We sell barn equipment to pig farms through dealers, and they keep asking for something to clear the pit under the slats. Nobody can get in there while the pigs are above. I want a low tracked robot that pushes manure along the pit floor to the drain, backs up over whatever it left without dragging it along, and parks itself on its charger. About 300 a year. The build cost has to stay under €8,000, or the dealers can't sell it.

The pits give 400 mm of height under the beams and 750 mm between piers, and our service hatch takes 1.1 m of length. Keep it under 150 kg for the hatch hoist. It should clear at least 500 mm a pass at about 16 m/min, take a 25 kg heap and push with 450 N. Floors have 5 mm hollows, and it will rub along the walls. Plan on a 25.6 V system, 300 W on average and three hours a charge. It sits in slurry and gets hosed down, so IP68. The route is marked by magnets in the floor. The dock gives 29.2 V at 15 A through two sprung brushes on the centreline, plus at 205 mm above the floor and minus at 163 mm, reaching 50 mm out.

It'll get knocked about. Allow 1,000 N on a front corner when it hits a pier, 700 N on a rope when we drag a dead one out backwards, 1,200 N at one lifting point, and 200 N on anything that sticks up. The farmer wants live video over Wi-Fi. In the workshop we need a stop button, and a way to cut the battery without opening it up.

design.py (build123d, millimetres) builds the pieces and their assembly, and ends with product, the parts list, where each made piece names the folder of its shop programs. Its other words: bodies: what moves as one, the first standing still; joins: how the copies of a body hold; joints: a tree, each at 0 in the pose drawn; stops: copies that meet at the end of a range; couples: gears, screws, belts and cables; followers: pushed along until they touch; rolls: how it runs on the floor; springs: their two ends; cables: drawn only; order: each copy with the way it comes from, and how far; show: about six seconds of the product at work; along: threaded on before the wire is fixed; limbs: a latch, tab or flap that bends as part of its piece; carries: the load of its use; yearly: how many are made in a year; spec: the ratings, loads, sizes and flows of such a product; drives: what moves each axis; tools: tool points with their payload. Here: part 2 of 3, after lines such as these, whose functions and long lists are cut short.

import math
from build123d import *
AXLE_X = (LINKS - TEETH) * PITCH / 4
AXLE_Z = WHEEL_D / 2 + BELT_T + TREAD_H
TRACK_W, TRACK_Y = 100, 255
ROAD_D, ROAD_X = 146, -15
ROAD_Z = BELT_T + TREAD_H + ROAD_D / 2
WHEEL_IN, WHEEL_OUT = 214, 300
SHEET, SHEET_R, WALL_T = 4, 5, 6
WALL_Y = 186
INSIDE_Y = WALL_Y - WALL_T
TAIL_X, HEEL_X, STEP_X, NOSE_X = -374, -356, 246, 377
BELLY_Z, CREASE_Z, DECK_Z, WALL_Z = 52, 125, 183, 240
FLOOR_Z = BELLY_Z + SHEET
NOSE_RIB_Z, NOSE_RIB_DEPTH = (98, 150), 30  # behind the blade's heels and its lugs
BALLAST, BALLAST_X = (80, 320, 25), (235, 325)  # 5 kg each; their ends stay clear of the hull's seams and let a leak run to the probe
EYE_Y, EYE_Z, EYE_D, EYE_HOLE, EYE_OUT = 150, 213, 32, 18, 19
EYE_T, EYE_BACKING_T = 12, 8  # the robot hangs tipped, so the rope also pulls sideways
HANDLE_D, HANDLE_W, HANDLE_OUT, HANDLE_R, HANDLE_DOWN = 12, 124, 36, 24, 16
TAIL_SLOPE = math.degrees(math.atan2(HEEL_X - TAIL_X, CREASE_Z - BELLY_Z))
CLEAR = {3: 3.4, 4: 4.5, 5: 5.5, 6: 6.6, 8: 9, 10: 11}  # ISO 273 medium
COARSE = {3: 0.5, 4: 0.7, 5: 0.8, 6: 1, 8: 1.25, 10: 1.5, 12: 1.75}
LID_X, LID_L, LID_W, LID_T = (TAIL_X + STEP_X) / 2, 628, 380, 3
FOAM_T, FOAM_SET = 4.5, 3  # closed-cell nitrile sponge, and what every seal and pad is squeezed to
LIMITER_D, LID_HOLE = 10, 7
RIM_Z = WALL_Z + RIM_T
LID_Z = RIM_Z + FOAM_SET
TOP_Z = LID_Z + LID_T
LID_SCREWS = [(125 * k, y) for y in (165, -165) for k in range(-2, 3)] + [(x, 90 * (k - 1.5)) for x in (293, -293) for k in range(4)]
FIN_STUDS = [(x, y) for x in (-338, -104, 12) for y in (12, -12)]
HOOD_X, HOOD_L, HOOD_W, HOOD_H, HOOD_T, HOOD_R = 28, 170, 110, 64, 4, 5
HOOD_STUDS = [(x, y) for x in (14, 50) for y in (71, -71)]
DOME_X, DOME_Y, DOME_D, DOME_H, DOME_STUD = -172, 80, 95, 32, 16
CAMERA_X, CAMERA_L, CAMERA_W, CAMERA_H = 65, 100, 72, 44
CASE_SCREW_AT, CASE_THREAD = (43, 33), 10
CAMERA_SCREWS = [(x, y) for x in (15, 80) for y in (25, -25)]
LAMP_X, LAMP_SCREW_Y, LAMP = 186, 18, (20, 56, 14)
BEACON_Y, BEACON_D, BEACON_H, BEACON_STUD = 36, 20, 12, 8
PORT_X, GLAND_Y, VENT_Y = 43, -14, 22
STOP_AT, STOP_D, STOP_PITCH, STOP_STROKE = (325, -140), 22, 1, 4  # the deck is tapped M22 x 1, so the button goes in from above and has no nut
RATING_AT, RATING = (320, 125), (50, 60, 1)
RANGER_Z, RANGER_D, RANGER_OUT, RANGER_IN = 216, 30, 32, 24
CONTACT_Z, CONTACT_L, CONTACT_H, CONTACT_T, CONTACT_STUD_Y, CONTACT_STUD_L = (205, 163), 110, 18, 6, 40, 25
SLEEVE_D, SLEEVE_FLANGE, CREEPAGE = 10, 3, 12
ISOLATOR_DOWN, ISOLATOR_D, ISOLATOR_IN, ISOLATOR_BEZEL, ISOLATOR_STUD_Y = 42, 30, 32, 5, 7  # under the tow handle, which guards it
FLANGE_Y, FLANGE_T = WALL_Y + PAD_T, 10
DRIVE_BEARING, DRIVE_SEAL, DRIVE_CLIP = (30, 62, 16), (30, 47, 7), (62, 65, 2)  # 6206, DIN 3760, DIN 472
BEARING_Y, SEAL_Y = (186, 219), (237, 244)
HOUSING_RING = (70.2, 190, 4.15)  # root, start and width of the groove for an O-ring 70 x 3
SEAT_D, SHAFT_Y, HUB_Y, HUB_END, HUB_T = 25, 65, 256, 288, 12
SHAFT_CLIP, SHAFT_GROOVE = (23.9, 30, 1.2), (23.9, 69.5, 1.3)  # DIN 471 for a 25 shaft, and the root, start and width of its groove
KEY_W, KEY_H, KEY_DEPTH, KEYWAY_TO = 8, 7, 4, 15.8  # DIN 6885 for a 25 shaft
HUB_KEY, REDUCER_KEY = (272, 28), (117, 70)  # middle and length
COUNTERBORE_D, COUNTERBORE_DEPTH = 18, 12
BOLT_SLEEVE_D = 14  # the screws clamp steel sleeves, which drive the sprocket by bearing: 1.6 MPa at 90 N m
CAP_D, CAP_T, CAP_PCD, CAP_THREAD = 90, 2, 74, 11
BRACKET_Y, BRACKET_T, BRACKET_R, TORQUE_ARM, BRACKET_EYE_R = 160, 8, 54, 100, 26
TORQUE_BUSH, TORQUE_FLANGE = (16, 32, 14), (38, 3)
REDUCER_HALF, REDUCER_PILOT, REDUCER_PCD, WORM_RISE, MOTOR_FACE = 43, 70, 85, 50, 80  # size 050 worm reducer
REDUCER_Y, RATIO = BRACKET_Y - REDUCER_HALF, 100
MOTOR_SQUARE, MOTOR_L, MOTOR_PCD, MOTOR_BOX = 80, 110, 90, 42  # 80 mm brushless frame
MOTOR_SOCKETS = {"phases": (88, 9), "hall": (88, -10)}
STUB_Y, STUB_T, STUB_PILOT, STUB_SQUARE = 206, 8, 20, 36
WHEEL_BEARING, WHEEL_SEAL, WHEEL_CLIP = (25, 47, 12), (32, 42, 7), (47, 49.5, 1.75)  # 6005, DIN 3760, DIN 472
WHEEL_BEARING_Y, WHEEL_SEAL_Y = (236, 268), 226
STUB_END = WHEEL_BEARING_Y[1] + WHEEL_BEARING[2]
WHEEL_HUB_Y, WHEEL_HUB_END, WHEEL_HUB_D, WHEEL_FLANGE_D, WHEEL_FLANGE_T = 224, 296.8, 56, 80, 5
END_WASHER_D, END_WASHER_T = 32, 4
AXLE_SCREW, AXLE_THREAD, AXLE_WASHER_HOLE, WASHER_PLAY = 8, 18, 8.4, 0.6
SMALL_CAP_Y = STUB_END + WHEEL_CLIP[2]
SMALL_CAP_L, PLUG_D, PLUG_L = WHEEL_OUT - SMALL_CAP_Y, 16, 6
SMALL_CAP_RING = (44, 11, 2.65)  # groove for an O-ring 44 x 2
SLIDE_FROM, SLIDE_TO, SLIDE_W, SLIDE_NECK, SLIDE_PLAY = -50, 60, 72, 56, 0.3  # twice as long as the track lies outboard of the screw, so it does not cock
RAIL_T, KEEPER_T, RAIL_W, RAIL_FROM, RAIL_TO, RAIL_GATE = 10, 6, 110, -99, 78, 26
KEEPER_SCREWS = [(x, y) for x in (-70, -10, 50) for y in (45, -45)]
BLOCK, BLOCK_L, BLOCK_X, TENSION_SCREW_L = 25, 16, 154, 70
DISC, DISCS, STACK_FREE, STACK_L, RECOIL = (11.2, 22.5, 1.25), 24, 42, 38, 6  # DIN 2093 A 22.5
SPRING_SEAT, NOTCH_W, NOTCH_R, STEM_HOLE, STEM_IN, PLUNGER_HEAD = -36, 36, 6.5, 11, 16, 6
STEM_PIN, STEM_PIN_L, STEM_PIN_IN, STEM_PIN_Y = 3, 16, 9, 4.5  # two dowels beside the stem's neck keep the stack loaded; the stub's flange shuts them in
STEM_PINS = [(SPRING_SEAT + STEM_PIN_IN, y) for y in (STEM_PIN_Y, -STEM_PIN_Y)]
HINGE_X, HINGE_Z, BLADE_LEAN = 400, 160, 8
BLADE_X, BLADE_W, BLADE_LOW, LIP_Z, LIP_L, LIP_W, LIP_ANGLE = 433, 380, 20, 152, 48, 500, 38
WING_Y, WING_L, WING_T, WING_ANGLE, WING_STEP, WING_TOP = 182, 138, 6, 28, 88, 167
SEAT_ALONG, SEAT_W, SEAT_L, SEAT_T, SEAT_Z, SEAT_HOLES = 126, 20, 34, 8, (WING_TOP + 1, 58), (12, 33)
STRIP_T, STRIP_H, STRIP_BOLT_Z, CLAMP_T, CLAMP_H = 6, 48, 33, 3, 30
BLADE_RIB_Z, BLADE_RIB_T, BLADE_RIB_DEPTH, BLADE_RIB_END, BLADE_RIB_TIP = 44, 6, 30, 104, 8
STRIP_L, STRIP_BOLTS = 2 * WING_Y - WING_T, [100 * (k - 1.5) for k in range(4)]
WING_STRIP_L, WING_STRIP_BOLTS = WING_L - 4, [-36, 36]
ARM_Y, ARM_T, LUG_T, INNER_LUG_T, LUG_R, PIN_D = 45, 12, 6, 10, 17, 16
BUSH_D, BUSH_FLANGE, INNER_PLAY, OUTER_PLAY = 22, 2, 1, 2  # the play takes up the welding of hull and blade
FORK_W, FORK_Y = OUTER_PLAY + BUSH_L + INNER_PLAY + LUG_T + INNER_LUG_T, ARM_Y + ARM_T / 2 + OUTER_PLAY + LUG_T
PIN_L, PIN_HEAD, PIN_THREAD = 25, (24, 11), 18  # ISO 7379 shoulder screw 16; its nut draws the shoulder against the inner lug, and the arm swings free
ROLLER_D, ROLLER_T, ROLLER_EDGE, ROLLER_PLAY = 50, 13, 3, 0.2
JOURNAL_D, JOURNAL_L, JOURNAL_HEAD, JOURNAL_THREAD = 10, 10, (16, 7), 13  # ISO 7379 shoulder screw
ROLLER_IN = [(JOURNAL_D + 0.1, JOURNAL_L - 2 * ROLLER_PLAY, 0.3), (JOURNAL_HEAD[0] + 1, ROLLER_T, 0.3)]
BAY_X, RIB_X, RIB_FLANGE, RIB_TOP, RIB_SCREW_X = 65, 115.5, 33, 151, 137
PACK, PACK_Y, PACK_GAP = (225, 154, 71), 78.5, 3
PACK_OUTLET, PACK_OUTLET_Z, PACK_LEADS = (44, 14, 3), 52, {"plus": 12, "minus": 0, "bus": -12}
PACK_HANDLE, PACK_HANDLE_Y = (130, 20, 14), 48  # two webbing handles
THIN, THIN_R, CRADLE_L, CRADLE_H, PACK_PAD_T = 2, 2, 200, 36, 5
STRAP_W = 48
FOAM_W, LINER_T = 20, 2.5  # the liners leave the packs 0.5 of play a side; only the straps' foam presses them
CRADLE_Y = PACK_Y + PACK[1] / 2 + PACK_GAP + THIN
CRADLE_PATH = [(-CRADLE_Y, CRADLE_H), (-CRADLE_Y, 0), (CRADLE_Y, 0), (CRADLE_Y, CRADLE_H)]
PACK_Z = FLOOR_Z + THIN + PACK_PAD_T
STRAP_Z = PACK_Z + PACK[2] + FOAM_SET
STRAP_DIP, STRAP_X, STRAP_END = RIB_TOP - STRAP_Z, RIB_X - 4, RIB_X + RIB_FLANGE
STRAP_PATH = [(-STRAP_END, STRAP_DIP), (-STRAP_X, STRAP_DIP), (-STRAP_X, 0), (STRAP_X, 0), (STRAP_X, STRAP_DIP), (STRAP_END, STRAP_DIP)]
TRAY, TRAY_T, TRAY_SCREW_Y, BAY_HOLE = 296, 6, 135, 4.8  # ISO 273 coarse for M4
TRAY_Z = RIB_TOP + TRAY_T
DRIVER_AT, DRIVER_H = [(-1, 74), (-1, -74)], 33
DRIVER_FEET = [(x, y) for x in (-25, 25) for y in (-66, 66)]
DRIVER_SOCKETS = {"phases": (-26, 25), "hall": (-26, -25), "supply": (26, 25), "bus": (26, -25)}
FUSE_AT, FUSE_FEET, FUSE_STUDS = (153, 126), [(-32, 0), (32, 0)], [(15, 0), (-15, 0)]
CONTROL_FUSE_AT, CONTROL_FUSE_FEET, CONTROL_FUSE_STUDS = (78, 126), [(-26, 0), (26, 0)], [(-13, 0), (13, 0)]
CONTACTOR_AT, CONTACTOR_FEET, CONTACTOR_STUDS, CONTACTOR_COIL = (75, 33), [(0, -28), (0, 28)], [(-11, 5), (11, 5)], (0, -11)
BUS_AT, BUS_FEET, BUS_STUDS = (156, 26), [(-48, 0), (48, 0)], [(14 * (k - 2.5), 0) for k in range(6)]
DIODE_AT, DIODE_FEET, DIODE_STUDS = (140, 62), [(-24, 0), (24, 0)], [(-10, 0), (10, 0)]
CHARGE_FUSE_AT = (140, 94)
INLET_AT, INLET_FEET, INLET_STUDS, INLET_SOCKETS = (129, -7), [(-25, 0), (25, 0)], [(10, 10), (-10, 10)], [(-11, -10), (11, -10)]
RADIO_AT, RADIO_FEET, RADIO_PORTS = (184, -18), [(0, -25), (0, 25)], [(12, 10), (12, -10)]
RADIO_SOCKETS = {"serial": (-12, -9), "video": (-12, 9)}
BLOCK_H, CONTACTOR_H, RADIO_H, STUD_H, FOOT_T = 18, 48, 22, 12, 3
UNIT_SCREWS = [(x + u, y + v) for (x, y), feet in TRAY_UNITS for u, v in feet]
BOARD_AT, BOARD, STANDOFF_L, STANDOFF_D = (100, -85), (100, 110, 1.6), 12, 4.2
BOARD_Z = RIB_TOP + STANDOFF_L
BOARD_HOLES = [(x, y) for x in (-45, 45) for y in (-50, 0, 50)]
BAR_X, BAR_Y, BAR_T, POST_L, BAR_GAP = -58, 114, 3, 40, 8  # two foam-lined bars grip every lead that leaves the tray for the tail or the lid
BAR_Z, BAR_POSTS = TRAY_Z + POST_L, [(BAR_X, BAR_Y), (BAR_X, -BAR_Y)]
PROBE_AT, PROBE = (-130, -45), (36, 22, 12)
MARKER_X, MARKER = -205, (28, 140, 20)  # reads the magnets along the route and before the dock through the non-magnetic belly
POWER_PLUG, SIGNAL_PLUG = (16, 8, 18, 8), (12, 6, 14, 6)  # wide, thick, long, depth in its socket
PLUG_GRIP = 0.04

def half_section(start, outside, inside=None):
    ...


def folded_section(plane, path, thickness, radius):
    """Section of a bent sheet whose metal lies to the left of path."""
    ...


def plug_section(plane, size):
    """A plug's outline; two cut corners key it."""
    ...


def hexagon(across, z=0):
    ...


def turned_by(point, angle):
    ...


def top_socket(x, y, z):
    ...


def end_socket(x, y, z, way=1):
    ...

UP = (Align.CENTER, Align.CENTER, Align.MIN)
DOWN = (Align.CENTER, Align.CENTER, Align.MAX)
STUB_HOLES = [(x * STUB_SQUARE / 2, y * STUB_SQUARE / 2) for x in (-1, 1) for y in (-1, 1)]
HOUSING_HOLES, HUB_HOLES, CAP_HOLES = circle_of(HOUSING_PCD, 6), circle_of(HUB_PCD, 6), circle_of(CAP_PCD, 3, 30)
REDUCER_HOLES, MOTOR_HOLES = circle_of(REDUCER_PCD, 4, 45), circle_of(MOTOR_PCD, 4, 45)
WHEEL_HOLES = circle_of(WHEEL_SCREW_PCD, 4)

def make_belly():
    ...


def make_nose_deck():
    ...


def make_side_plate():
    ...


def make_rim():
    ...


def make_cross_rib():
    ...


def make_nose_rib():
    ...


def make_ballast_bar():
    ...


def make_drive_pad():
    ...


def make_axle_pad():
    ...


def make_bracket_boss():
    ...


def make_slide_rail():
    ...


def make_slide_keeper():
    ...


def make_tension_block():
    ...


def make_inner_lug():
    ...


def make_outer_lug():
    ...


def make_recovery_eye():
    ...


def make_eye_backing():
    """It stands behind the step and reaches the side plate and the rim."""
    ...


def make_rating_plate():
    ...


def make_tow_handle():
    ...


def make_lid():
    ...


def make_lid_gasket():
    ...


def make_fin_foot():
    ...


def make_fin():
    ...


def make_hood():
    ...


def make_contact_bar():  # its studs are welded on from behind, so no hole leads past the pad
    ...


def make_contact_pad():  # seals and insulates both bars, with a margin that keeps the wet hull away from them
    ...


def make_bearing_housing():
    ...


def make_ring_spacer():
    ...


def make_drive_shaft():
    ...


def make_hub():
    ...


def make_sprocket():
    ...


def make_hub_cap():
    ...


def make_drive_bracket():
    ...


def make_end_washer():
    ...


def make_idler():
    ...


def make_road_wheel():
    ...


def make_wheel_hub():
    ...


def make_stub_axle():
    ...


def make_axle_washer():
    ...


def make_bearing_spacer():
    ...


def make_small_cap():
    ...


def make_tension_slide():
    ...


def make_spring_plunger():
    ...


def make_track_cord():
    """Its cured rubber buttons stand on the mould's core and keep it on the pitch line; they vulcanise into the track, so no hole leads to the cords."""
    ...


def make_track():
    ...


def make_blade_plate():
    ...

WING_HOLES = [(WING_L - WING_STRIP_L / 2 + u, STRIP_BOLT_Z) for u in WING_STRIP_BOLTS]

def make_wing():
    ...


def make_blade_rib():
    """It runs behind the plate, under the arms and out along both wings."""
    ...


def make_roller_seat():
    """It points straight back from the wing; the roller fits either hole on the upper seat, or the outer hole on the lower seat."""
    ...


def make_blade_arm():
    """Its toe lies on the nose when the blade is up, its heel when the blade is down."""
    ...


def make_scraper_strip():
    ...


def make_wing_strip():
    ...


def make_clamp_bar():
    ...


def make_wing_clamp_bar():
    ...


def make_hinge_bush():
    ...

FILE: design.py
def make_wall_roller():
    with BuildPart() as part:
        revolve(half_section(0, [(ROLLER_D, ROLLER_T, 0)], ROLLER_IN), Axis.Z)
        fillet(part.edges().filter_by(GeomType.CIRCLE).group_by(SortBy.RADIUS)[-1], ROLLER_EDGE)
    return part.part


# ---------------------------------------------------------------- battery bay and tray
def make_battery_cradle():
    with BuildPart() as part:
        extrude(folded_section(Plane.YZ, CRADLE_PATH, THIN, THIN_R), CRADLE_L / 2, both=True)
    return part.part


def make_battery_pad():
    with BuildPart() as part:
        with BuildSketch():
            RectangleRounded(CRADLE_L, 2 * (CRADLE_Y - THIN - THIN_R - 1), 5)
        extrude(amount=PACK_PAD_T)
    return part.part


def make_battery_strap():
    with BuildPart() as part:
        extrude(folded_section(Plane.XZ, STRAP_PATH, THIN, THIN_R), STRAP_W / 2, both=True)
        with Locations((RIB_SCREW_X, 0), (-RIB_SCREW_X, 0)):
            Hole(BAY_HOLE / 2)
    return part.part


def soft_strip(thickness):
    with BuildPart() as part:
        with BuildSketch():
            RectangleRounded(CRADLE_L, FOAM_W, 3)
        extrude(amount=thickness)
    return part.part


def make_foam_strip():
    return soft_strip(FOAM_T)


def make_bay_liner():
    return soft_strip(LINER_T)


TRAY_SCREWS = [(BAY_X + u * RIB_SCREW_X, v * TRAY_SCREW_Y) for u in (-1, 1) for v in (-1, 1)]
STANDOFFS = [(BOARD_AT[0] + x, BOARD_AT[1] + y) for x, y in BOARD_HOLES]


def make_tray():
    with BuildPart() as part:
        with BuildSketch():
            with Locations((BAY_X, 0)):
                RectangleRounded(TRAY, TRAY, 6)
                with GridLocations(TRAY, 2 * PACK_Y, 2, 2):
                    RectangleRounded(TRAY - 2 * (STRAP_X - 4), STRAP_W + 6, 3, mode=Mode.SUBTRACT)  # clear the straps' feet
            with Locations(*TRAY_SCREWS):
                Circle(BAY_HOLE / 2, mode=Mode.SUBTRACT)
            with Locations(*STANDOFFS):
                Circle(STANDOFF_D / 2, mode=Mode.SUBTRACT)
        extrude(amount=TRAY_T)
        with Locations(*UNIT_SCREWS, *BAR_POSTS):
            Hole(4 / 2)  # M4
    return part.part


def make_cable_bar():
    with BuildPart() as part:
        with BuildSketch():
            RectangleRounded(2 * BAR_Y + 16, FOAM_W, 4)
            with Locations((BAR_Y, 0), (-BAR_Y, 0)):
                Circle(CLEAR[4] / 2, mode=Mode.SUBTRACT)
        extrude(amount=BAR_T)
    return part.part


def make_controller_board():
    with BuildPart() as part:
        with BuildSketch():
            Rectangle(*BOARD[:2])
            with Locations(*BOARD_HOLES):
                Circle(3.2 / 2, mode=Mode.SUBTRACT)
        extrude(amount=BOARD[2])
    return part.part


# ---------------------------------------------------------------- bought units
def make_reducer_case():
    with BuildPart() as part:
        with BuildSketch(Plane.XZ):
            with Locations((0, 12)):
                RectangleRounded(120, 144, 10)
        extrude(amount=REDUCER_HALF - 7, both=True)
        Cylinder(50, 2 * REDUCER_HALF, rotation=(90, 0, 0))
        Cylinder(REDUCER_PILOT / 2, 2 * REDUCER_HALF + 6, rotation=(90, 0, 0))
        with Locations(Plane.YZ.offset(MOTOR_FACE) * Pos(0, WORM_RISE)):
            Cylinder(30, 25, align=DOWN)
            Box(MOTOR_SQUARE, MOTOR_SQUARE, 10, align=DOWN)
            Hole(35, 3)
            Hole(10, 130)
            with Locations((0, 0, -6)):
                Cylinder(14.1, 30, align=DOWN, mode=Mode.SUBTRACT)
            with Locations(*MOTOR_HOLES):
                Hole(6 / 2, 10)
        Cylinder(40.4, 26.4, rotation=(90, 0, 0), mode=Mode.SUBTRACT)
        Cylinder(20.05, 100, rotation=(90, 0, 0), mode=Mode.SUBTRACT)
        for s in (1, -1):
            with Locations(*[Plane((x, s * REDUCER_HALF, z), z_dir=(0, s, 0)) for x, z in REDUCER_HOLES]):
                Cylinder(8 / 2, 14, align=DOWN, mode=Mode.SUBTRACT)
    return part.part


def make_worm_wheel():
    with BuildPart() as part:
        Cylinder(20, 2 * REDUCER_HALF + 6)
        Cylinder(40, 26)
        with BuildSketch():
            Circle(SEAT_D / 2)
            Rectangle(KEYWAY_TO, KEY_W, align=(Align.MIN, Align.CENTER))
        extrude(amount=REDUCER_HALF + 3, both=True, mode=Mode.SUBTRACT)
    return part.part


def motor_shaft_section():
    with BuildSketch() as section:
        Circle(7)
        Rectangle(9, 5, align=(Align.MIN, Align.CENTER))  # DIN 6885 key 5 x 5
    return section.sketch


def make_worm():
    with BuildPart() as part:
        revolve(half_section(-129.8, [(19.9, -110, 0), (19, -35.8, 0), (28.1, -6.2, 0.5)]), Axis.Z)
        extrude(motor_shaft_section(), -32, mode=Mode.SUBTRACT)
    return part.part


def make_motor_stator():
    with BuildPart() as part:
        with Locations(Plane.YZ):
            Box(MOTOR_SQUARE, MOTOR_SQUARE, 8, align=UP)
            Cylinder(34.98, 2.5, align=DOWN)
            Cylinder(38, MOTOR_L, align=UP)
        with Locations((MOTOR_SOCKETS["phases"][0], 0, MOTOR_BOX)):
            Box(34, 40, 14, align=DOWN)
        with Locations(Plane.YZ.offset(8)):
            with Locations(*MOTOR_HOLES):
                Hole(CLEAR[6] / 2, 8)
            Hole(7.05, 11)
        with Locations(Plane.YZ.offset(14)):
            Cylinder(20.4, 80, align=UP, mode=Mode.SUBTRACT)
            Cylinder(7.05, 180, mode=Mode.SUBTRACT)
        for name, size in (("phases", POWER_PLUG), ("hall", SIGNAL_PLUG)):
            extrude(plug_section(Plane((*MOTOR_SOCKETS[name], MOTOR_BOX)), size), -size[3], mode=Mode.SUBTRACT)
    return part.part


def make_motor_rotor():
    with BuildPart() as part:
        revolve(half_section(-30, [(14, 14.2, 0), (40, 93.8, 0), (14, 103, 0)]), Axis.Z)
        extrude(Plane.XY.offset(-30) * motor_shaft_section(), 24)
    return part.part


def make_battery_pack():
    with BuildPart() as part:
        Box(*PACK, align=UP)
        fillet(part.edges().filter_by(Axis.Z), 5)
        with Locations(Plane((0, PACK[1] / 2, PACK_OUTLET_Z), (1, 0, 0), (0, 1, 0))):
            Box(*PACK_OUTLET, align=UP)
        with BuildSketch(*[Plane((0, s * PACK_HANDLE_Y, PACK[2]), (1, 0, 0), (0, -1, 0)) for s in SIDES]):
            Trapezoid(PACK_HANDLE[0], PACK_HANDLE[2], 45, align=(Align.CENTER, Align.MIN))
            Trapezoid(PACK_HANDLE[0] - 6, PACK_HANDLE[2] - 2, 45, align=(Align.CENTER, Align.MIN), mode=Mode.SUBTRACT)
        extrude(amount=PACK_HANDLE[1] / 2, both=True)
    return part.part


def make_motor_driver():
    with BuildPart() as part:
        Box(80, 143, FOOT_T, align=UP)
        Box(78, 120, DRIVER_H, align=UP)
        with Locations(*DRIVER_FEET):
            Hole(CLEAR[4] / 2)
        for name, at in DRIVER_SOCKETS.items():
            size = POWER_PLUG if name in ("phases", "supply") else SIGNAL_PLUG
            extrude(plug_section(top_socket(*at, DRIVER_H), size), -size[3], mode=Mode.SUBTRACT)
    return part.part


def terminal_block(length, width, feet, studs):
    """A moulded base with recessed feet and M5 studs with their nuts."""
    with BuildPart() as part:
        Box(length, width, BLOCK_H, align=UP)
        with Locations(*[(x, y, BLOCK_H) for x, y in feet]):
            CounterBoreHole(CLEAR[4] / 2, 4.5, BLOCK_H - FOOT_T)
        with Locations(*[(x, y, BLOCK_H) for x, y in studs]):
            Cylinder(4.6, 6, align=UP)
            Cylinder(2.5, STUD_H, align=UP)
    return part.part


def make_main_fuse():
    with BuildPart() as part:
        add(terminal_block(78, 26, FUSE_FEET, FUSE_STUDS))
        with Locations((0, 0, BLOCK_H)):
            Box(16, 12, 8, align=UP)
    return part.part


def make_control_fuse():
    with BuildPart() as part:
        add(terminal_block(64, 20, CONTROL_FUSE_FEET, CONTROL_FUSE_STUDS))
        with Locations((0, 0, BLOCK_H)):
            Box(12, 5, 10, align=UP)
    return part.part


def make_pack_inlet():
    with BuildPart() as part:
        add(terminal_block(62, 36, INLET_FEET, INLET_STUDS))
        for at in INLET_SOCKETS:
            extrude(plug_section(Plane((*at, BLOCK_H)), POWER_PLUG), -POWER_PLUG[3], mode=Mode.SUBTRACT)
    return part.part


def make_isolator():
    with BuildPart() as part:
        revolve(half_section(-ISOLATOR_IN, [(ISOLATOR_D, 0, 1), (40, ISOLATOR_BEZEL, 1)]), Axis.Z)
        with Locations((0, 0, ISOLATOR_BEZEL)):
            Hole(6.05, 12)
        with Locations((0, 0, -7)):
            Cylinder(10.1, 3.2, align=DOWN, mode=Mode.SUBTRACT)
            Box(10.1, 10.1, 6, align=(Align.MAX, Align.MAX, Align.MAX), mode=Mode.SUBTRACT)
            Box(10.1, 20.2, 6, align=(Align.MIN, Align.CENTER, Align.MAX), mode=Mode.SUBTRACT)
        with Locations(*[(s * ISOLATOR_STUD_Y, 0, -ISOLATOR_IN) for s in SIDES]):
            Cylinder(4.6, 6, align=DOWN)
            Cylinder(2.5, STUD_H, align=DOWN)
    return part.part


def make_isolator_key():
    with BuildPart() as part:
        revolve(half_section(-10.1, [(20, -7.1, 0), (12, ISOLATOR_BEZEL + 0.2, 0), (30, ISOLATOR_BEZEL + 5, 1)]), Axis.Z)
        with Locations((0, 0, -10.1)):
            Cylinder(10, 2.8, align=DOWN)
            Box(10, 20, 2.8, align=(Align.MAX, Align.CENTER, Align.MAX), mode=Mode.SUBTRACT)
        with BuildSketch(Plane.XY.offset(ISOLATOR_BEZEL + 5)):
            SlotOverall(28, 7)
        extrude(amount=12)
    return part.part


def make_minus_bus():
    return terminal_block(110, 22, BUS_FEET, BUS_STUDS)


def make_charge_diode():
    return terminal_block(60, 20, DIODE_FEET, DIODE_STUDS)


def make_contactor():
    with BuildPart() as part:
        Box(24, 68, FOOT_T, align=UP)
        Cylinder(21, CONTACTOR_H, align=UP)
        with Locations(*CONTACTOR_FEET):
            Hole(CLEAR[4] / 2)
        with Locations(*[(x, y, CONTACTOR_H) for x, y in CONTACTOR_STUDS]):
            Cylinder(5.5, 6, align=UP)
            Cylinder(3, STUD_H, align=UP)
        extrude(plug_section(Plane((*CONTACTOR_COIL, CONTACTOR_H)), SIGNAL_PLUG), -SIGNAL_PLUG[3], mode=Mode.SUBTRACT)
    return part.part


def make_radio():
    with BuildPart() as part:
        Box(46, 60, FOOT_T, align=UP)
        Box(46, 38, RADIO_H, align=UP)
        with Locations(*RADIO_FEET):
            Hole(CLEAR[4] / 2)
        with Locations(*[(x, y, RADIO_H) for x, y in RADIO_PORTS]):
            Cylinder(4, STUD_H, align=UP)  # SMA
        for at in RADIO_SOCKETS.values():
            extrude(plug_section(top_socket(*at, RADIO_H), SIGNAL_PLUG), -SIGNAL_PLUG[3], mode=Mode.SUBTRACT)
    return part.part


def potted_sensor(size):
    with BuildPart() as part:
        Box(*size, align=UP)
        chamfer(part.faces().sort_by(Axis.Z)[-1].edges(), 2)
    return part.part


def make_dome():
    with BuildPart() as part:
        Cone(DOME_D / 2, DOME_D / 2 - 3, DOME_H, align=UP)
        fillet(part.faces().sort_by(Axis.Z)[-1].edges(), 6)
        Cylinder(DOME_STUD / 2, DOME_STUD, align=DOWN)
    return part.part


def make_camera():
    with BuildPart() as part:
        with BuildSketch(Plane.XZ):
            Polygon((0, 0), (CAMERA_L, 0), (CAMERA_L, CAMERA_H - 14), (CAMERA_L - 16, CAMERA_H), (0, CAMERA_H), align=None)
        extrude(amount=CAMERA_W / 2, both=True)
        fillet(part.edges().filter_by(Axis.Z), 4)
        with Locations(Plane.YZ.offset(CAMERA_L) * Pos(0, 16)):
            Cylinder(12, 16, align=UP)
        with Locations(Plane.YZ.offset(CAMERA_L + 16) * Pos(0, 16)):
            Hole(9, 2)
        with Locations(*CAMERA_SCREWS):
            Cylinder(4 / 2, 9, align=UP, mode=Mode.SUBTRACT)
        with Locations(*[across(s, *CASE_SCREW_AT) * Pos(0, 0, CAMERA_W / 2) for s in SIDES]):
            Hole(6 / 2, CASE_THREAD)
    return part.part


def make_lamp():
    with BuildPart() as part:
        Box(*LAMP, align=DOWN)
        fillet(part.edges().filter_by(Axis.Z), 3)
        with Locations((0, LAMP_SCREW_Y), (0, -LAMP_SCREW_Y)):
            Hole(4 / 2, 9)
    return part.part


def make_status_light():
    with BuildPart() as part:
        revolve(half_section(-BEACON_STUD, [(BEACON_STUD, 0, 0), (BEACON_D, BEACON_H, 0)]), Axis.Z)
        fillet(part.faces().sort_by(Axis.Z)[-1].edges(), 7)
    return part.part


def make_ranger():
    with BuildPart() as part:
        revolve(half_section(-RANGER_IN, [(RANGER_D, RANGER_OUT, 1)]), Axis.Z)
        extrude(hexagon(36), 6)
        with Locations((0, 0, RANGER_OUT)):
            Hole(12, 1.5)
        extrude(plug_section(Plane.XY.offset(-RANGER_IN), SIGNAL_PLUG), SIGNAL_PLUG[3], mode=Mode.SUBTRACT)
    return part.part


STOP_BODY, STOP_BEZEL = 34, 5


def make_stop_button():
    with BuildPart() as part:
        revolve(half_section(-STOP_BODY, [(20, -16, 0.5), (STOP_D, 0, 0)]), Axis.Z)
        extrude(hexagon(30), STOP_BEZEL)
        with Locations((0, 0, STOP_BEZEL)):
            Hole(6.05, 10)
        with Locations((0, 0, -5)):
            Cylinder(7.5, STOP_STROKE + 3, align=DOWN, mode=Mode.SUBTRACT)
    return part.part


def make_stop_knob():
    with BuildPart() as part:
        revolve(half_section(-8, [(14.8, -5, 0), (12, STOP_BEZEL + STOP_STROKE, 0), (40, STOP_BEZEL + STOP_STROKE + 9, 0)]), Axis.Z)
        fillet(part.faces().sort_by(Axis.Z)[-1].edges(), 6)
    return part.part


def make_gland():
    with BuildPart() as part:
        revolve(half_section(-8, [(12, 5.5, 0), (16.7, 22, 1.2)]), Axis.Z)
        extrude(hexagon(15), 3.5)
        Hole(4.6 / 2)
    return part.part


def make_vent():
    with BuildPart() as part:
        revolve(half_section(-10, [(12, 0, 0), (15.5, 8, 1)]), Axis.Z)
        extrude(hexagon(16), 3)
    return part.part


def plug(size):
    with BuildPart() as part:
        extrude(plug_section(Plane.XY.offset(-size[3]), (size[0] + PLUG_GRIP, size[1] + PLUG_GRIP)), size[2])
    return part.part


# ---------------------------------------------------------------- standard parts
HEX_KEY = {3: 2.5, 4: 3, 5: 4, 6: 5, 8: 6}


def cap_screw(size, length):  # ISO 4762
    head = {3: 5.5, 4: 7, 5: 8.5, 6: 10, 8: 13}[size]
    with BuildPart() as part:
        revolve(half_section(-length, [(size, 0, 0.5), (head, size, 0)]), Axis.Z)
        chamfer(part.faces().sort_by(Axis.Z)[-1].edges(), size / 10)
        extrude(hexagon(HEX_KEY[size], size), -0.55 * size, mode=Mode.SUBTRACT)
    return part.part


def button_screw(size, length):  # ISO 7380
    head, high, key = {4: (7.6, 2.2, 2.5), 5: (9.5, 2.75, 3), 6: (10.5, 3.3, 4)}[size]
    with BuildPart() as part:
        with BuildSketch(Plane.XZ):
            with BuildLine():
                Polyline((0.62 * key, high), (0, high), (0, -length), (size / 2, -length), (size / 2, 0), (head / 2, 0), (head / 2, 0.15 * high))
                RadiusArc((head / 2, 0.15 * high), (0.62 * key, high), -0.6 * head)
            make_face()
        revolve(axis=Axis.Z)
        extrude(hexagon(key, high), -0.6 * high, mode=Mode.SUBTRACT)
    return part.part


def countersunk_screw(size, length):  # ISO 10642
    head = 2.24 * size
    with BuildPart() as part:
        with BuildSketch(Plane.XZ):
            Polygon((0, 0), (0, -length), (size / 2, -length), (size / 2, (size - head) / 2), (head / 2, 0), align=None)
        revolve(axis=Axis.Z)
        extrude(hexagon(HEX_KEY[size - 1]), -0.4 * size, mode=Mode.SUBTRACT)
    return part.part


def hex_bolt(size, length, across, high):  # ISO 4017
    with BuildPart() as part:
        Cylinder(size / 2, length, align=DOWN)
        extrude(hexagon(across), high)
    return part.part


def shoulder_screw(d, length, head, size, thread_length):  # ISO 7379
    with BuildPart() as part:
        revolve(half_section(-thread_length, [(size, 0, 0.6), (d - 0.04, length, 0), (head[0] - 0.15, length + head[1], 0.5)]), Axis.Z)
        extrude(hexagon(d / 2, length + head[1]), -0.4 * d, mode=Mode.SUBTRACT)
    return part.part


def nut(size, across, high):
    with BuildPart() as part:
        extrude(hexagon(across), high)
        Hole(size / 2)
    return part.part


def dome_nut(size, across, high):  # DIN 1587
    with BuildPart() as part:
        Cylinder(across / 2 - 0.25, high, align=UP)
        fillet(part.faces().sort_by(Axis.Z)[-1].edges(), across / 2 - 0.5)
        extrude(hexagon(across), 0.8 * size)
        Cylinder(size / 2, 1.5 * size, align=UP, mode=Mode.SUBTRACT)
    return part.part


def ring(bore, outside, high):
    with BuildPart() as part:
        Cylinder(outside / 2, high, align=UP)
        if bore:
            Hole(bore / 2)
    return part.part


def bearing_ring(bore, outside, wide, edge):
    """edge: 0 rounds off the bore, -1 the outside."""
    with BuildPart() as part:
        add(ring(bore, outside, wide))
        chamfer(part.edges().filter_by(GeomType.CIRCLE).group_by(SortBy.RADIUS)[edge], 0.6)
    return part.part


def o_ring(bore, cord):
    with BuildPart() as part:
        Torus((bore + cord) / 2, cord / 2)
    return part.part


def lip_seal(shaft, outside, wide):  # DIN 3760 AS; the dust lip is left out
    with BuildPart() as part:
        with BuildSketch(Plane.XZ):
            r, big = shaft / 2, outside / 2
            Polygon((big - 0.5, 0), (big, 0.5), (big, wide - 0.5), (big - 0.5, wide), (r + 0.6, wide), (r + 0.6, 4), (r - 0.15, 2), (r + 0.6, 1), (r + 2, 1), (r + 2, wide - 2), (big - 1.5, wide - 2), (big - 1.5, 0), align=None)
        revolve(axis=Axis.Z)
    return part.part


def circlip(bore, groove, thick):  # DIN 472
    with BuildPart() as part:
        with BuildSketch():
            Circle(groove / 2)
            Circle(bore / 2 - 3.2, mode=Mode.SUBTRACT)
            with Locations((0, bore / 2)):
                Rectangle(8, 12, mode=Mode.SUBTRACT)
        extrude(amount=thick)
    return part.part


def shaft_circlip(groove, outside, thick):  # DIN 471
    with BuildPart() as part:
        with BuildSketch():
            Circle(outside / 2)
            Circle(groove / 2, mode=Mode.SUBTRACT)
            Rectangle(3, outside, align=(Align.CENTER, Align.MIN), mode=Mode.SUBTRACT)
        extrude(amount=thick)
    return part.part


def disc_stack(bore, outside, thick):  # DIN 2093, in series, as fitted
    pair = 2 * STACK_L / DISCS
    rim = [(outside / 2, (k + 0.5) * pair + s * thick) for k in range(DISCS // 2) for s in (-1, 1)]
    with BuildPart() as part:
        with BuildSketch(Plane.XZ):
            Polygon(*[p for k in range(DISCS // 2) for p in ((bore / 2 + 1, k * pair), *rim[2 * k:2 * k + 2])], (bore / 2 + 1, STACK_L), (bore / 2, STACK_L), (bore / 2, 0), align=None)
        revolve(axis=Axis.Z)
    return part.part


def torque_bush():
    bore, outside, long = TORQUE_BUSH
    with BuildPart() as part:
        revolve(half_section(-long, [(outside + 0.2, -TORQUE_FLANGE[1], 1), (TORQUE_FLANGE[0], 0, 0)], [(bore - 0.2, 0, 0.5)]), Axis.Z)
    return part.part


def parallel_key(length):  # DIN 6885 A
    with BuildPart() as part:
        with BuildSketch():
            SlotOverall(length, KEY_W)
        extrude(amount=KEY_H)
    return part.part


def grease_plug():
    with BuildPart() as part:
        Cylinder(PLUG_D / 2, PLUG_L, align=DOWN)
        extrude(hexagon(8), -4, mode=Mode.SUBTRACT)
    return part.part


def hex_post():
    with BuildPart() as part:
        extrude(hexagon(7), POST_L)
        Cylinder(4 / 2, TRAY_T, align=DOWN)
        with Locations((0, 0, POST_L)):
            Hole(4 / 2, 10)
    return part.part


def insulating_sleeve():
    with BuildPart() as part:
        revolve(half_section(-SLEEVE_FLANGE, [(18, 0, 0), (SLEEVE_D, SHEET + FOAM_SET, 0)], [(6.2, SHEET + FOAM_SET, 0)]), Axis.Z)
    return part.part


# ---------------------------------------------------------------- places
SIDES = (1, -1)
FLIP = Rot(180, 0, 0)


def across(side, x, z, spin=0):
    """On the robot's middle plane, with z pointing out to that side and y up."""
    return Location(Plane((x, 0, z), (-side, 0, 0), (0, side, 0))) * Rot(0, 0, spin)


def upright(x, y, z):
    """A plate in side view, whose thickness runs toward -y."""
    return Pos(x, y, z) * Rot(90, 0, 0)


def plate_at(side, near, thickness, x=0, z=0):
    return upright(x, near + thickness if side > 0 else -near, z)


DRIVES = [across(s, -AXLE_X, AXLE_Z) for s in SIDES]
IDLERS = [across(s, AXLE_X, AXLE_Z) for s in SIDES]
ROAD_WHEELS = [across(s, ROAD_X, ROAD_Z) for s in SIDES]
STUBS = IDLERS + ROAD_WHEELS
BOSSES = [across(s, TORQUE_ARM - AXLE_X, AXLE_Z) for s in SIDES]
GUIDES = [across(s, AXLE_X, AXLE_Z, 90 + 90 * s) for s in SIDES]
MOTOR_X, MOTOR_Z = MOTOR_FACE - AXLE_X, AXLE_Z + WORM_RISE
MOTORS = [Pos(MOTOR_X, s * REDUCER_Y, MOTOR_Z) for s in SIDES]
FORWARD = Location(Plane.YZ)
TENSION_Y = WALL_Y + BLOCK / 2
TENSIONERS = [Pos(0, s * TENSION_Y, AXLE_Z) * Location(Plane((0, 0, 0), (0, 0, 1), (-1, 0, 0))) for s in SIDES]
STACK_X = AXLE_X + SPRING_SEAT - STACK_L
STACKS = [Pos(STACK_X, s * TENSION_Y, AXLE_Z) * FORWARD for s in SIDES]
BLADE = Pos(HINGE_X, 0, HINGE_Z) * Rot(0, -BLADE_LEAN, 0) * Pos(-HINGE_X, 0, -HINGE_Z)
BLADE_FACE = BLADE * Pos(BLADE_X, 0, 0) * FORWARD
# A wing's rear edge stands on the blade; x runs along the wing, y up and z through it, from its middle.
WINGS = [BLADE * Pos(BLADE_X, s * WING_Y, 0) * Rot(0, 0, s * (90 - WING_ANGLE)) * Rot(90, 0, 0) * Pos(0, 0, s * WING_T / 2) for s in SIDES]
SEATS = [[BLADE * Pos(BLADE_X, s * WING_Y, z) * Pos(*turned_by((SEAT_ALONG, 0), s * (90 - WING_ANGLE)), 0) * Rot(0, 0, 180) for z in SEAT_Z] for s in SIDES]
ROLLERS = [upper * Pos(SEAT_HOLES[0], 0, 0) for upper, lower in SEATS]
WING_STRIP_X = WING_L - WING_STRIP_L / 2
STRIP = BLADE_FACE * Pos(0, 0, STRIP_T / 2)
WING_STRIPS = [w * Pos(WING_STRIP_X, 0, s * (WING_T + STRIP_T) / 2) for s, w in zip(SIDES, WINGS)]
STRIP_SCREWS = [BLADE_FACE * Pos(y, STRIP_BOLT_Z) for y in STRIP_BOLTS]
WING_SCREWS = [w * Pos(*at) * Rot(90 - 90 * s, 0, 0) * Pos(0, 0, WING_T / 2) for s, w in zip(SIDES, WINGS) for at in WING_HOLES]
PINS = [across(s, HINGE_X, HINGE_Z) * Pos(0, 0, FORK_Y) * FLIP for s in SIDES]
CONTACTS = [Location(Plane((TAIL_X, 0, z), (0, 1, 0), (-1, 0, 0))) for z in CONTACT_Z]
CONTACT_STUDS = [c * Pos(s * CONTACT_STUD_Y, 0, 0) for c in CONTACTS for s in SIDES]
TAIL = Pos(TAIL_X, 0, CREASE_Z) * Rot(0, -TAIL_SLOPE, 0) * Rot(0, 0, 180)
HANDLE, ISOLATOR = TAIL * Pos(0, 0, -HANDLE_DOWN), TAIL * Pos(0, 0, -ISOLATOR_DOWN) * FORWARD
RANGER = Pos(STEP_X, 0, RANGER_Z) * FORWARD
PACKS = [Pos(BAY_X, s * PACK_Y, PACK_Z) * Rot(0, 0, 90 - 90 * s) for s in SIDES]
CABLE_BAR = Pos(BAR_X, 0, BAR_Z) * Rot(0, 0, 90)
FOAM_PLACES = [*[Pos(BAY_X, s * PACK_Y, STRAP_Z) * FLIP for s in SIDES], CABLE_BAR * Pos(0, 0, BAR_T), CABLE_BAR * Pos(0, 0, BAR_T + BAR_GAP) * FLIP]
LINER_PLACES = [*[across(s, BAY_X, FLOOR_Z + CRADLE_H - FOAM_W / 2) * Pos(0, 0, CRADLE_Y - THIN) * FLIP for s in SIDES],
                *[Location(end_socket(BAY_X + s * RIB_X, 0, PACK_Z + PACK[2] - FOAM_W / 2 - 2, -s)) for s in SIDES], upright(BAY_X, PACK_GAP / 2, PACK_Z + PACK[2] / 2)]
DRIVERS = [Pos(*at, TRAY_Z) for at in DRIVER_AT]
SOCKETS = {
    **{(s, "motor " + n): m * Pos(*at, MOTOR_BOX) for s, m in zip(SIDES, MOTORS) for n, at in MOTOR_SOCKETS.items()},
    **{(s, "driver " + n): d * Location(top_socket(*at, DRIVER_H)) for s, d in zip(SIDES, DRIVERS) for n, at in DRIVER_SOCKETS.items()},
    **{(s, "inlet"): Pos(*INLET_AT, TRAY_Z) * Pos(*at, BLOCK_H) for s, at in zip(SIDES, INLET_SOCKETS)},
    (0, "coil"): Pos(*CONTACTOR_AT, TRAY_Z) * Pos(*CONTACTOR_COIL, CONTACTOR_H),
    **{(0, "radio " + n): Pos(*RADIO_AT, TRAY_Z) * Location(top_socket(*at, RADIO_H)) for n, at in RADIO_SOCKETS.items()},
    (0, "ranger"): RANGER * Pos(0, 0, -RANGER_IN) * Rot(0, 180, 0),
}
POWER_SOCKETS = [(s, n) for n in ("motor phases", "driver phases", "driver supply", "inlet") for s in SIDES]
SIGNAL_SOCKETS = [(s, n) for n in ("motor hall", "driver hall", "driver bus") for s in SIDES] + [(0, "coil"), (0, "radio serial"), (0, "radio video"), (0, "ranger")]

if __name__ == "__main__":
    def copies(piece, places):
        return [place * piece for place in places]

    def on_axes(piece, axes, *heights, holes=((0, 0),), turn=Rot(0, 0, 0)):
        return [axis * Pos(x, y, z) * turn * piece for axis in axes for z in heights for x, y in holes]

    KEYED = Location(Plane((SEAT_D / 2 - KEY_DEPTH, 0, 0), (0, 0, 1), (1, 0, 0)))
    WASHER_T, BOLT_SEAT = 1.6, WHEEL_OUT - COUNTERBORE_DEPTH
    assembly = Compound(children=[
        Pos(0, 0, 0) * make_belly(),  # Belly-1
        Pos(0, 0, 0) * make_nose_deck(),  # Nose deck-1
        *copies(make_side_plate(), [plate_at(s, INSIDE_Y, WALL_T) for s in SIDES]),  # Side plate
        Pos(LID_X, 0, WALL_Z) * make_rim(),  # Rim-1
        *copies(make_cross_rib(), [Pos(BAY_X, 0, FLOOR_Z) * Rot(0, 0, a) * Pos(RIB_X, 0, 0) for a in (0, 180)]),  # Cross rib
        *copies(make_nose_rib(), [Pos(NOSE_X - SHEET, 0, z) for z in NOSE_RIB_Z]),  # Nose rib
        *copies(make_ballast_bar(), [Pos(x, 0, FLOOR_Z) for x in BALLAST_X]),  # Ballast bar
        Pos(BAY_X, 0, FLOOR_Z) * make_battery_cradle(),  # Battery cradle-1
        *on_axes(make_drive_pad(), DRIVES, WALL_Y),  # Drive pad
        *on_axes(make_axle_pad(), ROAD_WHEELS, WALL_Y),  # Axle pad
        *on_axes(make_bracket_boss(), BOSSES, 0),  # Bracket boss
        *on_axes(make_slide_rail(), GUIDES, WALL_Y),  # Slide rail
        *on_axes(make_tension_block(), TENSIONERS, -BLOCK_X - BLOCK_L),  # Tension block
        *copies(make_inner_lug(), [plate_at(s, FORK_Y - FORK_W, INNER_LUG_T, HINGE_X, HINGE_Z) for s in SIDES]),  # Inner lug
        *copies(make_outer_lug(), [plate_at(s, FORK_Y - LUG_T, LUG_T, HINGE_X, HINGE_Z) for s in SIDES]),  # Outer lug

        *copies(make_recovery_eye(), [plate_at(s, EYE_Y - EYE_T / 2, EYE_T, STEP_X + EYE_OUT, EYE_Z) for s in SIDES]),  # Recovery eye
        *copies(make_eye_backing(), [Pos(STEP_X - SHEET, s * EYE_Y, DECK_Z + SHEET_R) for s in SIDES]),  # Eye backing
        HANDLE * make_tow_handle(),  # Tow handle-1
        Pos(*RATING_AT, DECK_Z) * make_rating_plate(),  # Rating plate-1
        Pos(0, 0, (CONTACT_Z[1] - CONTACT_Z[0]) / 2) * CONTACTS[0] * make_contact_pad(),  # Contact pad-1
        *on_axes(make_contact_bar(), CONTACTS, FOAM_SET),  # Contact bar
        *on_axes(insulating_sleeve(), CONTACT_STUDS, -SHEET),  # Insulating sleeve
        *on_axes(ring(0, 6, CONTACT_STUD_L), CONTACT_STUDS, FOAM_SET, turn=FLIP),  # Contact stud
        *on_axes(nut(6, 10, 3), CONTACT_STUDS, -SHEET - SLEEVE_FLANGE, turn=FLIP),  # Contact nut
        *on_axes(nut(6, 10, 7), CONTACT_STUDS, -SHEET - SLEEVE_FLANGE - 3, turn=FLIP),  # Terminal nut
        Pos(*STOP_AT, DECK_Z) * make_stop_button(),  # Stop button-1
        Pos(*STOP_AT, DECK_Z) * make_stop_knob(),  # Stop knob-1
        RANGER * make_ranger(),  # Ranger-1
        ISOLATOR * make_isolator(),  # Isolator-1
        ISOLATOR * make_isolator_key(),  # Isolator key-1
        *on_axes(nut(RANGER_D, 36, 5), [RANGER, ISOLATOR], -SHEET, turn=FLIP),  # Panel nut
        *on_axes(make_bearing_housing(), DRIVES, 0),  # Bearing housing
        *on_axes(o_ring(70, 3), DRIVES, HOUSING_RING[1] + HOUSING_RING[2] / 2),  # Housing ring
        *on_axes(cap_screw(8, 20), DRIVES, FLANGE_Y + FLANGE_T, holes=HOUSING_HOLES),  # Housing screw
        *on_axes(lip_seal(*DRIVE_SEAL), DRIVES, *[y + DRIVE_SEAL[2] for y in SEAL_Y], turn=FLIP),  # Drive seal
        *on_axes(bearing_ring(DRIVE_BEARING[0], 40, DRIVE_BEARING[2], 0), DRIVES, *BEARING_Y),  # Drive bearing inner
        *on_axes(bearing_ring(40.2, *DRIVE_BEARING[1:], -1), DRIVES, *BEARING_Y),  # Drive bearing outer
        *on_axes(make_ring_spacer(), DRIVES, BEARING_Y[0] + DRIVE_BEARING[2] + 0.05),  # Ring spacer
        *on_axes(circlip(*DRIVE_CLIP), DRIVES, BEARING_Y[0] - DRIVE_CLIP[2]),  # Drive circlip
        *on_axes(make_drive_shaft(), DRIVES, 0),  # Drive shaft
        *on_axes(parallel_key(HUB_KEY[1]), DRIVES, HUB_KEY[0], turn=KEYED),  # Hub key
        *on_axes(parallel_key(REDUCER_KEY[1]), DRIVES, REDUCER_KEY[0], turn=KEYED),  # Reducer key
        *on_axes(shaft_circlip(*SHAFT_CLIP), DRIVES, SHAFT_GROOVE[1] + 0.05),  # Shaft clip
        *on_axes(make_hub(), DRIVES, 0),  # Hub
        *on_axes(make_end_washer(), DRIVES, HUB_END),  # End washer
        *on_axes(hex_bolt(10, 20, 16, 6.4), DRIVES, HUB_END + END_WASHER_T),  # End screw
        *on_axes(make_sprocket(), DRIVES, WHEEL_IN),  # Sprocket
        *on_axes(ring(8.4, BOLT_SLEEVE_D + 0.04, BOLT_SEAT - HUB_Y - HUB_T), DRIVES, HUB_Y + HUB_T, holes=HUB_HOLES),  # Sprocket sleeve
        *on_axes(ring(8.4, 16, WASHER_T), DRIVES, BOLT_SEAT, holes=HUB_HOLES),  # Sprocket washer
        *on_axes(cap_screw(8, 30), DRIVES, BOLT_SEAT + WASHER_T, holes=HUB_HOLES),  # Sprocket screw
        *on_axes(make_hub_cap(), DRIVES, WHEEL_OUT),  # Hub cap
        *on_axes(button_screw(4, 10), DRIVES, WHEEL_OUT + CAP_T, holes=CAP_HOLES),  # Cap screw
        *copies(make_drive_bracket(), [plate_at(s, BRACKET_Y, BRACKET_T, -AXLE_X, AXLE_Z) for s in SIDES]),  # Drive bracket
        *on_axes(torque_bush(), BOSSES, BRACKET_Y + BRACKET_T + TORQUE_FLANGE[1]),  # Torque bush
        *on_axes(cap_screw(8, 20), DRIVES, BRACKET_Y + BRACKET_T, holes=REDUCER_HOLES),  # Reducer screw
        *copies(make_reducer_case(), [Pos(-AXLE_X, s * REDUCER_Y, AXLE_Z) for s in SIDES]),  # Reducer case
        *on_axes(make_worm_wheel(), DRIVES, REDUCER_Y),  # Worm wheel
        *copies(make_worm(), [m * FORWARD for m in MOTORS]),  # Worm
        *copies(make_motor_stator(), MOTORS),  # Motor stator
        *copies(make_motor_rotor(), [m * FORWARD for m in MOTORS]),  # Motor rotor
        *on_axes(cap_screw(6, 16), [m * FORWARD for m in MOTORS], 8, holes=MOTOR_HOLES),  # Motor screw
        *on_axes(make_tension_slide(), GUIDES, WALL_Y + SLIDE_PLAY),  # Tension slide
        *on_axes(make_slide_keeper(), GUIDES, WALL_Y + RAIL_T),  # Slide keeper
        *on_axes(cap_screw(6, 14), GUIDES, WALL_Y + RAIL_T + KEEPER_T, holes=KEEPER_SCREWS),  # Keeper screw
        *copies(make_spring_plunger(), STACKS),  # Spring plunger
        *copies(disc_stack(*DISC), STACKS),  # Recoil spring
        *on_axes(ring(0, STEM_PIN, STEM_PIN_L), GUIDES, STUB_Y - STEM_PIN_L, holes=STEM_PINS),  # Plunger pin
        *on_axes(hex_bolt(12, TENSION_SCREW_L, 18, 7.5), TENSIONERS, TENSION_SCREW_L + PLUNGER_HEAD - STACK_X),  # Tension screw
        *on_axes(nut(12, 18, 6), TENSIONERS, -BLOCK_X),  # Tension locknut
        *on_axes(make_stub_axle(), STUBS, 0),  # Stub axle
        *on_axes(cap_screw(8, 20), STUBS, STUB_Y + STUB_T, holes=STUB_HOLES),  # Stub screw
        *on_axes(make_idler(), IDLERS, WHEEL_IN),  # Idler
        *on_axes(make_road_wheel(), ROAD_WHEELS, WHEEL_IN),  # Road wheel
        *on_axes(make_wheel_hub(), STUBS, 0),  # Wheel hub
        *on_axes(countersunk_screw(4, 20), STUBS, WHEEL_HUB_Y, holes=WHEEL_HOLES, turn=FLIP),  # Wheel screw
        *on_axes(lip_seal(*WHEEL_SEAL), STUBS, WHEEL_SEAL_Y),  # Wheel seal
        *on_axes(bearing_ring(WHEEL_BEARING[0], 32, WHEEL_BEARING[2], 0), STUBS, *WHEEL_BEARING_Y),  # Wheel bearing inner
        *on_axes(bearing_ring(32.4, *WHEEL_BEARING[1:], -1), STUBS, *WHEEL_BEARING_Y),  # Wheel bearing outer
        *on_axes(make_bearing_spacer(), STUBS, WHEEL_BEARING_Y[0] + WHEEL_BEARING[2]),  # Bearing spacer
        *on_axes(circlip(*WHEEL_CLIP), STUBS, STUB_END),  # Wheel circlip
        *on_axes(make_axle_washer(), STUBS, STUB_END),  # Axle washer
        *on_axes(cap_screw(AXLE_SCREW, 20), STUBS, STUB_END + END_WASHER_T),  # Axle screw
        *on_axes(make_small_cap(), STUBS, SMALL_CAP_Y),  # Small cap
        *on_axes(o_ring(44, 2), STUBS, SMALL_CAP_Y + SMALL_CAP_RING[1] + SMALL_CAP_RING[2] / 2),  # Cap ring
        *on_axes(grease_plug(), STUBS, WHEEL_OUT),  # Grease plug
        *copies(make_track(), [upright(0, s * TRACK_Y, AXLE_Z) for s in SIDES]),  # Track
        *copies(make_track_cord(), [upright(0, s * TRACK_Y, AXLE_Z) for s in SIDES]),  # Track cord
        BLADE * make_blade_plate(),  # Blade plate-1
        *copies(make_blade_arm(), [BLADE * upright(HINGE_X, s * ARM_Y, HINGE_Z) for s in SIDES]),  # Blade arm
        *copies(make_wing(), WINGS),  # Wing
        BLADE * Pos(0, 0, BLADE_RIB_Z) * make_blade_rib(),  # Blade rib-1
        *copies(make_roller_seat(), [seat * Pos(0, 0, -SEAT_T / 2) * Rot(90 - 90 * s, 0, 0) for s, pair in zip(SIDES, SEATS) for seat in pair]),  # Roller seat
        *on_axes(make_wall_roller(), ROLLERS, ROLLER_PLAY),  # Wall roller
        *copies(shoulder_screw(JOURNAL_D, JOURNAL_L, JOURNAL_HEAD, 8, JOURNAL_THREAD), ROLLERS),  # Roller screw
        *on_axes(nut(8, 13, 4), ROLLERS, -SEAT_T, turn=FLIP),  # Roller nut
        STRIP * make_scraper_strip(),  # Scraper strip-1
        BLADE_FACE * Pos(0, STRIP_BOLT_Z, STRIP_T + CLAMP_T / 2) * make_clamp_bar(),  # Clamp bar-1
        *copies(make_wing_strip(), WING_STRIPS),  # Wing strip
        *copies(make_wing_clamp_bar(), [w * Pos(WING_STRIP_X, STRIP_BOLT_Z, s * (STRIP_T + (WING_T + CLAMP_T) / 2)) for s, w in zip(SIDES, WINGS)]),  # Wing clamp bar
        *on_axes(button_screw(6, 20), STRIP_SCREWS, STRIP_T + CLAMP_T),  # Strip screw
        *on_axes(button_screw(6, 25), WING_SCREWS, STRIP_T + CLAMP_T),  # Wing screw
        *(lambda n: on_axes(n, STRIP_SCREWS, -SHEET, turn=FLIP) + on_axes(n, WING_SCREWS, -WING_T, turn=FLIP))(nut(6, 10, 7)),  # Strip nut
        *on_axes(make_hinge_bush(), PINS, LUG_T + OUTER_PLAY),  # Hinge bush
        *on_axes(shoulder_screw(PIN_D, PIN_L, PIN_HEAD, 12, PIN_THREAD), PINS, FORK_W - INNER_LUG_T, turn=FLIP),  # Hinge screw
        *on_axes(nut(12, 18, 6), PINS, FORK_W),  # Hinge nut
        Pos(BAY_X, 0, FLOOR_Z + THIN) * make_battery_pad(),  # Battery pad-1
        *copies(make_battery_pack(), PACKS),  # Battery pack
        *on_axes(make_battery_strap(), PACKS, STRAP_Z - PACK_Z),  # Battery strap
        *copies(make_foam_strip(), FOAM_PLACES),  # Foam strip
        *copies(make_bay_liner(), LINER_PLACES),  # Bay liner
        *on_axes(cap_screw(4, 6), PACKS, RIB_TOP + THIN - PACK_Z, holes=[(RIB_SCREW_X, 0), (-RIB_SCREW_X, 0)]),  # Strap screw
        Pos(0, 0, RIB_TOP) * make_tray(),  # Tray-1
        *copies(cap_screw(4, 10), [Pos(*at, TRAY_Z) for at in TRAY_SCREWS]),  # Tray screw
        *copies(make_motor_driver(), DRIVERS),  # Motor driver
        Pos(*FUSE_AT, TRAY_Z) * make_main_fuse(),  # Main fuse-1
        Pos(*CONTROL_FUSE_AT, TRAY_Z) * make_control_fuse(),  # Control fuse-1
        Pos(*CHARGE_FUSE_AT, TRAY_Z) * make_control_fuse(),  # Charge fuse-1
        Pos(*INLET_AT, TRAY_Z) * make_pack_inlet(),  # Pack inlet-1
        *copies(hex_post(), [Pos(*at, TRAY_Z) for at in BAR_POSTS]),  # Bar post
        *on_axes(make_cable_bar(), [CABLE_BAR], 0, BAR_T + BAR_GAP),  # Cable bar
        *copies(ring(4.3, 8, BAR_GAP), [Pos(*at, BAR_Z + BAR_T) for at in BAR_POSTS]),  # Bar spacer
        *copies(cap_screw(4, 20), [Pos(*at, BAR_Z + 2 * BAR_T + BAR_GAP) for at in BAR_POSTS]),  # Bar screw
        Pos(*CONTACTOR_AT, TRAY_Z) * make_contactor(),  # Contactor-1
        Pos(*BUS_AT, TRAY_Z) * make_minus_bus(),  # Minus bus-1
        Pos(*DIODE_AT, TRAY_Z) * make_charge_diode(),  # Charge diode-1
        Pos(*RADIO_AT, TRAY_Z) * make_radio(),  # Radio-1
        *copies(cap_screw(4, 8), [Pos(*at, TRAY_Z + FOOT_T) for at in UNIT_SCREWS]),  # Unit screw
        *copies(ring(3, STANDOFF_D, STANDOFF_L), [Pos(*at, RIB_TOP) for at in STANDOFFS]),  # Standoff
        Pos(*BOARD_AT, BOARD_Z) * make_controller_board(),  # Controller board-1
        *copies(cap_screw(3, 6), [Pos(*at, BOARD_Z + BOARD[2]) for at in STANDOFFS]),  # Board screw
        Pos(*PROBE_AT, FLOOR_Z) * potted_sensor(PROBE),  # Leak probe-1
        Pos(MARKER_X, 0, FLOOR_Z) * potted_sensor(MARKER),  # Marker sensor-1
        *copies(plug(POWER_PLUG), [SOCKETS[k] for k in POWER_SOCKETS]),  # Power plug
        *copies(plug(SIGNAL_PLUG), [SOCKETS[k] for k in SIGNAL_SOCKETS]),  # Signal plug
        Pos(LID_X, 0, RIM_Z) * make_lid_gasket(),  # Lid gasket-1
        *copies(ring(6.4, LIMITER_D, FOAM_SET), [Pos(LID_X + x, y, RIM_Z) for x, y in LID_SCREWS]),  # Gasket limiter
        Pos(0, 0, LID_Z) * make_lid(),  # Lid-1
        *copies(button_screw(6, 12), [Pos(LID_X + x, y, TOP_Z) for x, y in LID_SCREWS]),  # Lid screw
        Pos(0, 0, TOP_Z) * make_fin_foot(),  # Fin foot-1
        upright(0, SHEET / 2, TOP_Z + SHEET) * make_fin(),  # Fin-1
        Pos(HOOD_X, 0, TOP_Z) * make_hood(),  # Hood-1
        *copies(ring(0, 5, 10), [Pos(*at, TOP_Z) for at in HOOD_STUDS + FIN_STUDS]),  # Hood stud
        *copies(dome_nut(5, 8, 10), [Pos(*at, TOP_Z + HOOD_T) for at in HOOD_STUDS] + [Pos(*at, TOP_Z + SHEET) for at in FIN_STUDS]),  # Hood nut
        Pos(LAMP_X, 0, TOP_Z + HOOD_H - HOOD_T) * make_lamp(),  # Lamp-1
        *copies(button_screw(4, 10), [Pos(LAMP_X, s * LAMP_SCREW_Y, TOP_Z + HOOD_H) for s in SIDES]),  # Lamp screw
        Pos(LAMP_X, BEACON_Y, TOP_Z + HOOD_H) * make_status_light(),  # Status light-1
        Pos(LAMP_X, BEACON_Y, TOP_Z + HOOD_H - HOOD_T) * FLIP * nut(BEACON_STUD, 11, 3),  # Light nut-1
        Pos(CAMERA_X, 0, TOP_Z) * make_camera(),  # Camera-1
        *on_axes(button_screw(6, 8), [Pos(CAMERA_X, 0, TOP_Z) * across(s, *CASE_SCREW_AT) for s in SIDES], CAMERA_W / 2),  # Case screw
        *copies(ring(4.5, 7, 1), [Pos(CAMERA_X + x, y, LID_Z) * FLIP for x, y in CAMERA_SCREWS]),  # Camera seal
        *copies(button_screw(4, 10), [Pos(CAMERA_X + x, y, LID_Z - 1) * FLIP for x, y in CAMERA_SCREWS]),  # Camera screw
        *copies(make_dome(), [Pos(DOME_X, s * DOME_Y, TOP_Z) for s in SIDES]),  # Antenna dome
        *copies(nut(DOME_STUD, 20, 5), [Pos(DOME_X, s * DOME_Y, LID_Z) * FLIP for s in SIDES]),  # Dome nut
        Pos(PORT_X, GLAND_Y, TOP_Z) * make_gland(),  # Gland-1
        Pos(PORT_X, VENT_Y, TOP_Z) * make_vent(),  # Vent-1
        *copies(nut(12, 15, 4), [Pos(PORT_X, y, LID_Z) * FLIP for y in (GLAND_Y, VENT_Y)]),  # Port nut
    ])


# ---------------------------------------------------------------- the product
STEEL, SHAFT_STEEL, NYLON = "stainless steel 304", "stainless steel 420", "PA6"


def made(name, material=STEEL, finish=None, **more):
    return {name: {"folder": name.lower().replace(" ", "_"), "material": material, **({"finish": finish} if finish else {}), **more}}


def bought(name, what, finish="stainless steel", **more):
    return {name: {"bought": what, "finish": finish, **more}}


def thread(size, start, end, pitch=None, male=False):
    return {"male": male, "d": size, "pitch": pitch or COARSE[size], "from": list(start), "to": list(end)}


def some(name, count=1, group=0):
    """The names of one group of count copies."""
    return [f"{name}-{group * count + k + 1}" for k in range(count)]


def one(name, k=0):
    return f"{name}-{k + 1}"


def put(names, way, travel):
    return {"put": names if isinstance(names, list) else [names], "from": list(way), "travel": travel}


def lead_in(names, *moves):
    """Its way, from its place outward."""
    return {"put": names if isinstance(names, list) else [names], "path": [list(m) for m in moves]}


def first(*names):
    return {"put": list(names)}


def group(name, *moves):
    return {"group": name, "steps": list(moves)}


def point(place, *at):
    return tuple((place * Pos(*at)).position)


def heading(place, *way):
    return tuple(Vector(point(place, *way)) - place.position)


ABOVE, BELOW, AHEAD, BEHIND = (0, 0, 1), (0, 0, -1), (1, 0, 0), (-1, 0, 0)
NAMED = [(0, 1, "left"), (1, -1, "right")]
REDUCER, MOTOR = "worm reducer size 050, 100:1, hollow output 25", "brushless motor 24 V 250 W 3000 rpm with Hall sensors and winding thermistor, 80 mm frame"
STOP, MAIN_SWITCH = "emergency stop switch M22 x 1, latching, IP68 with panel seal and plugged lead, 24 V 3 A", "battery isolator switch 100 A 48 V, M30 x 1.5, IP68 with panel seal, with detents"

pieces = {}
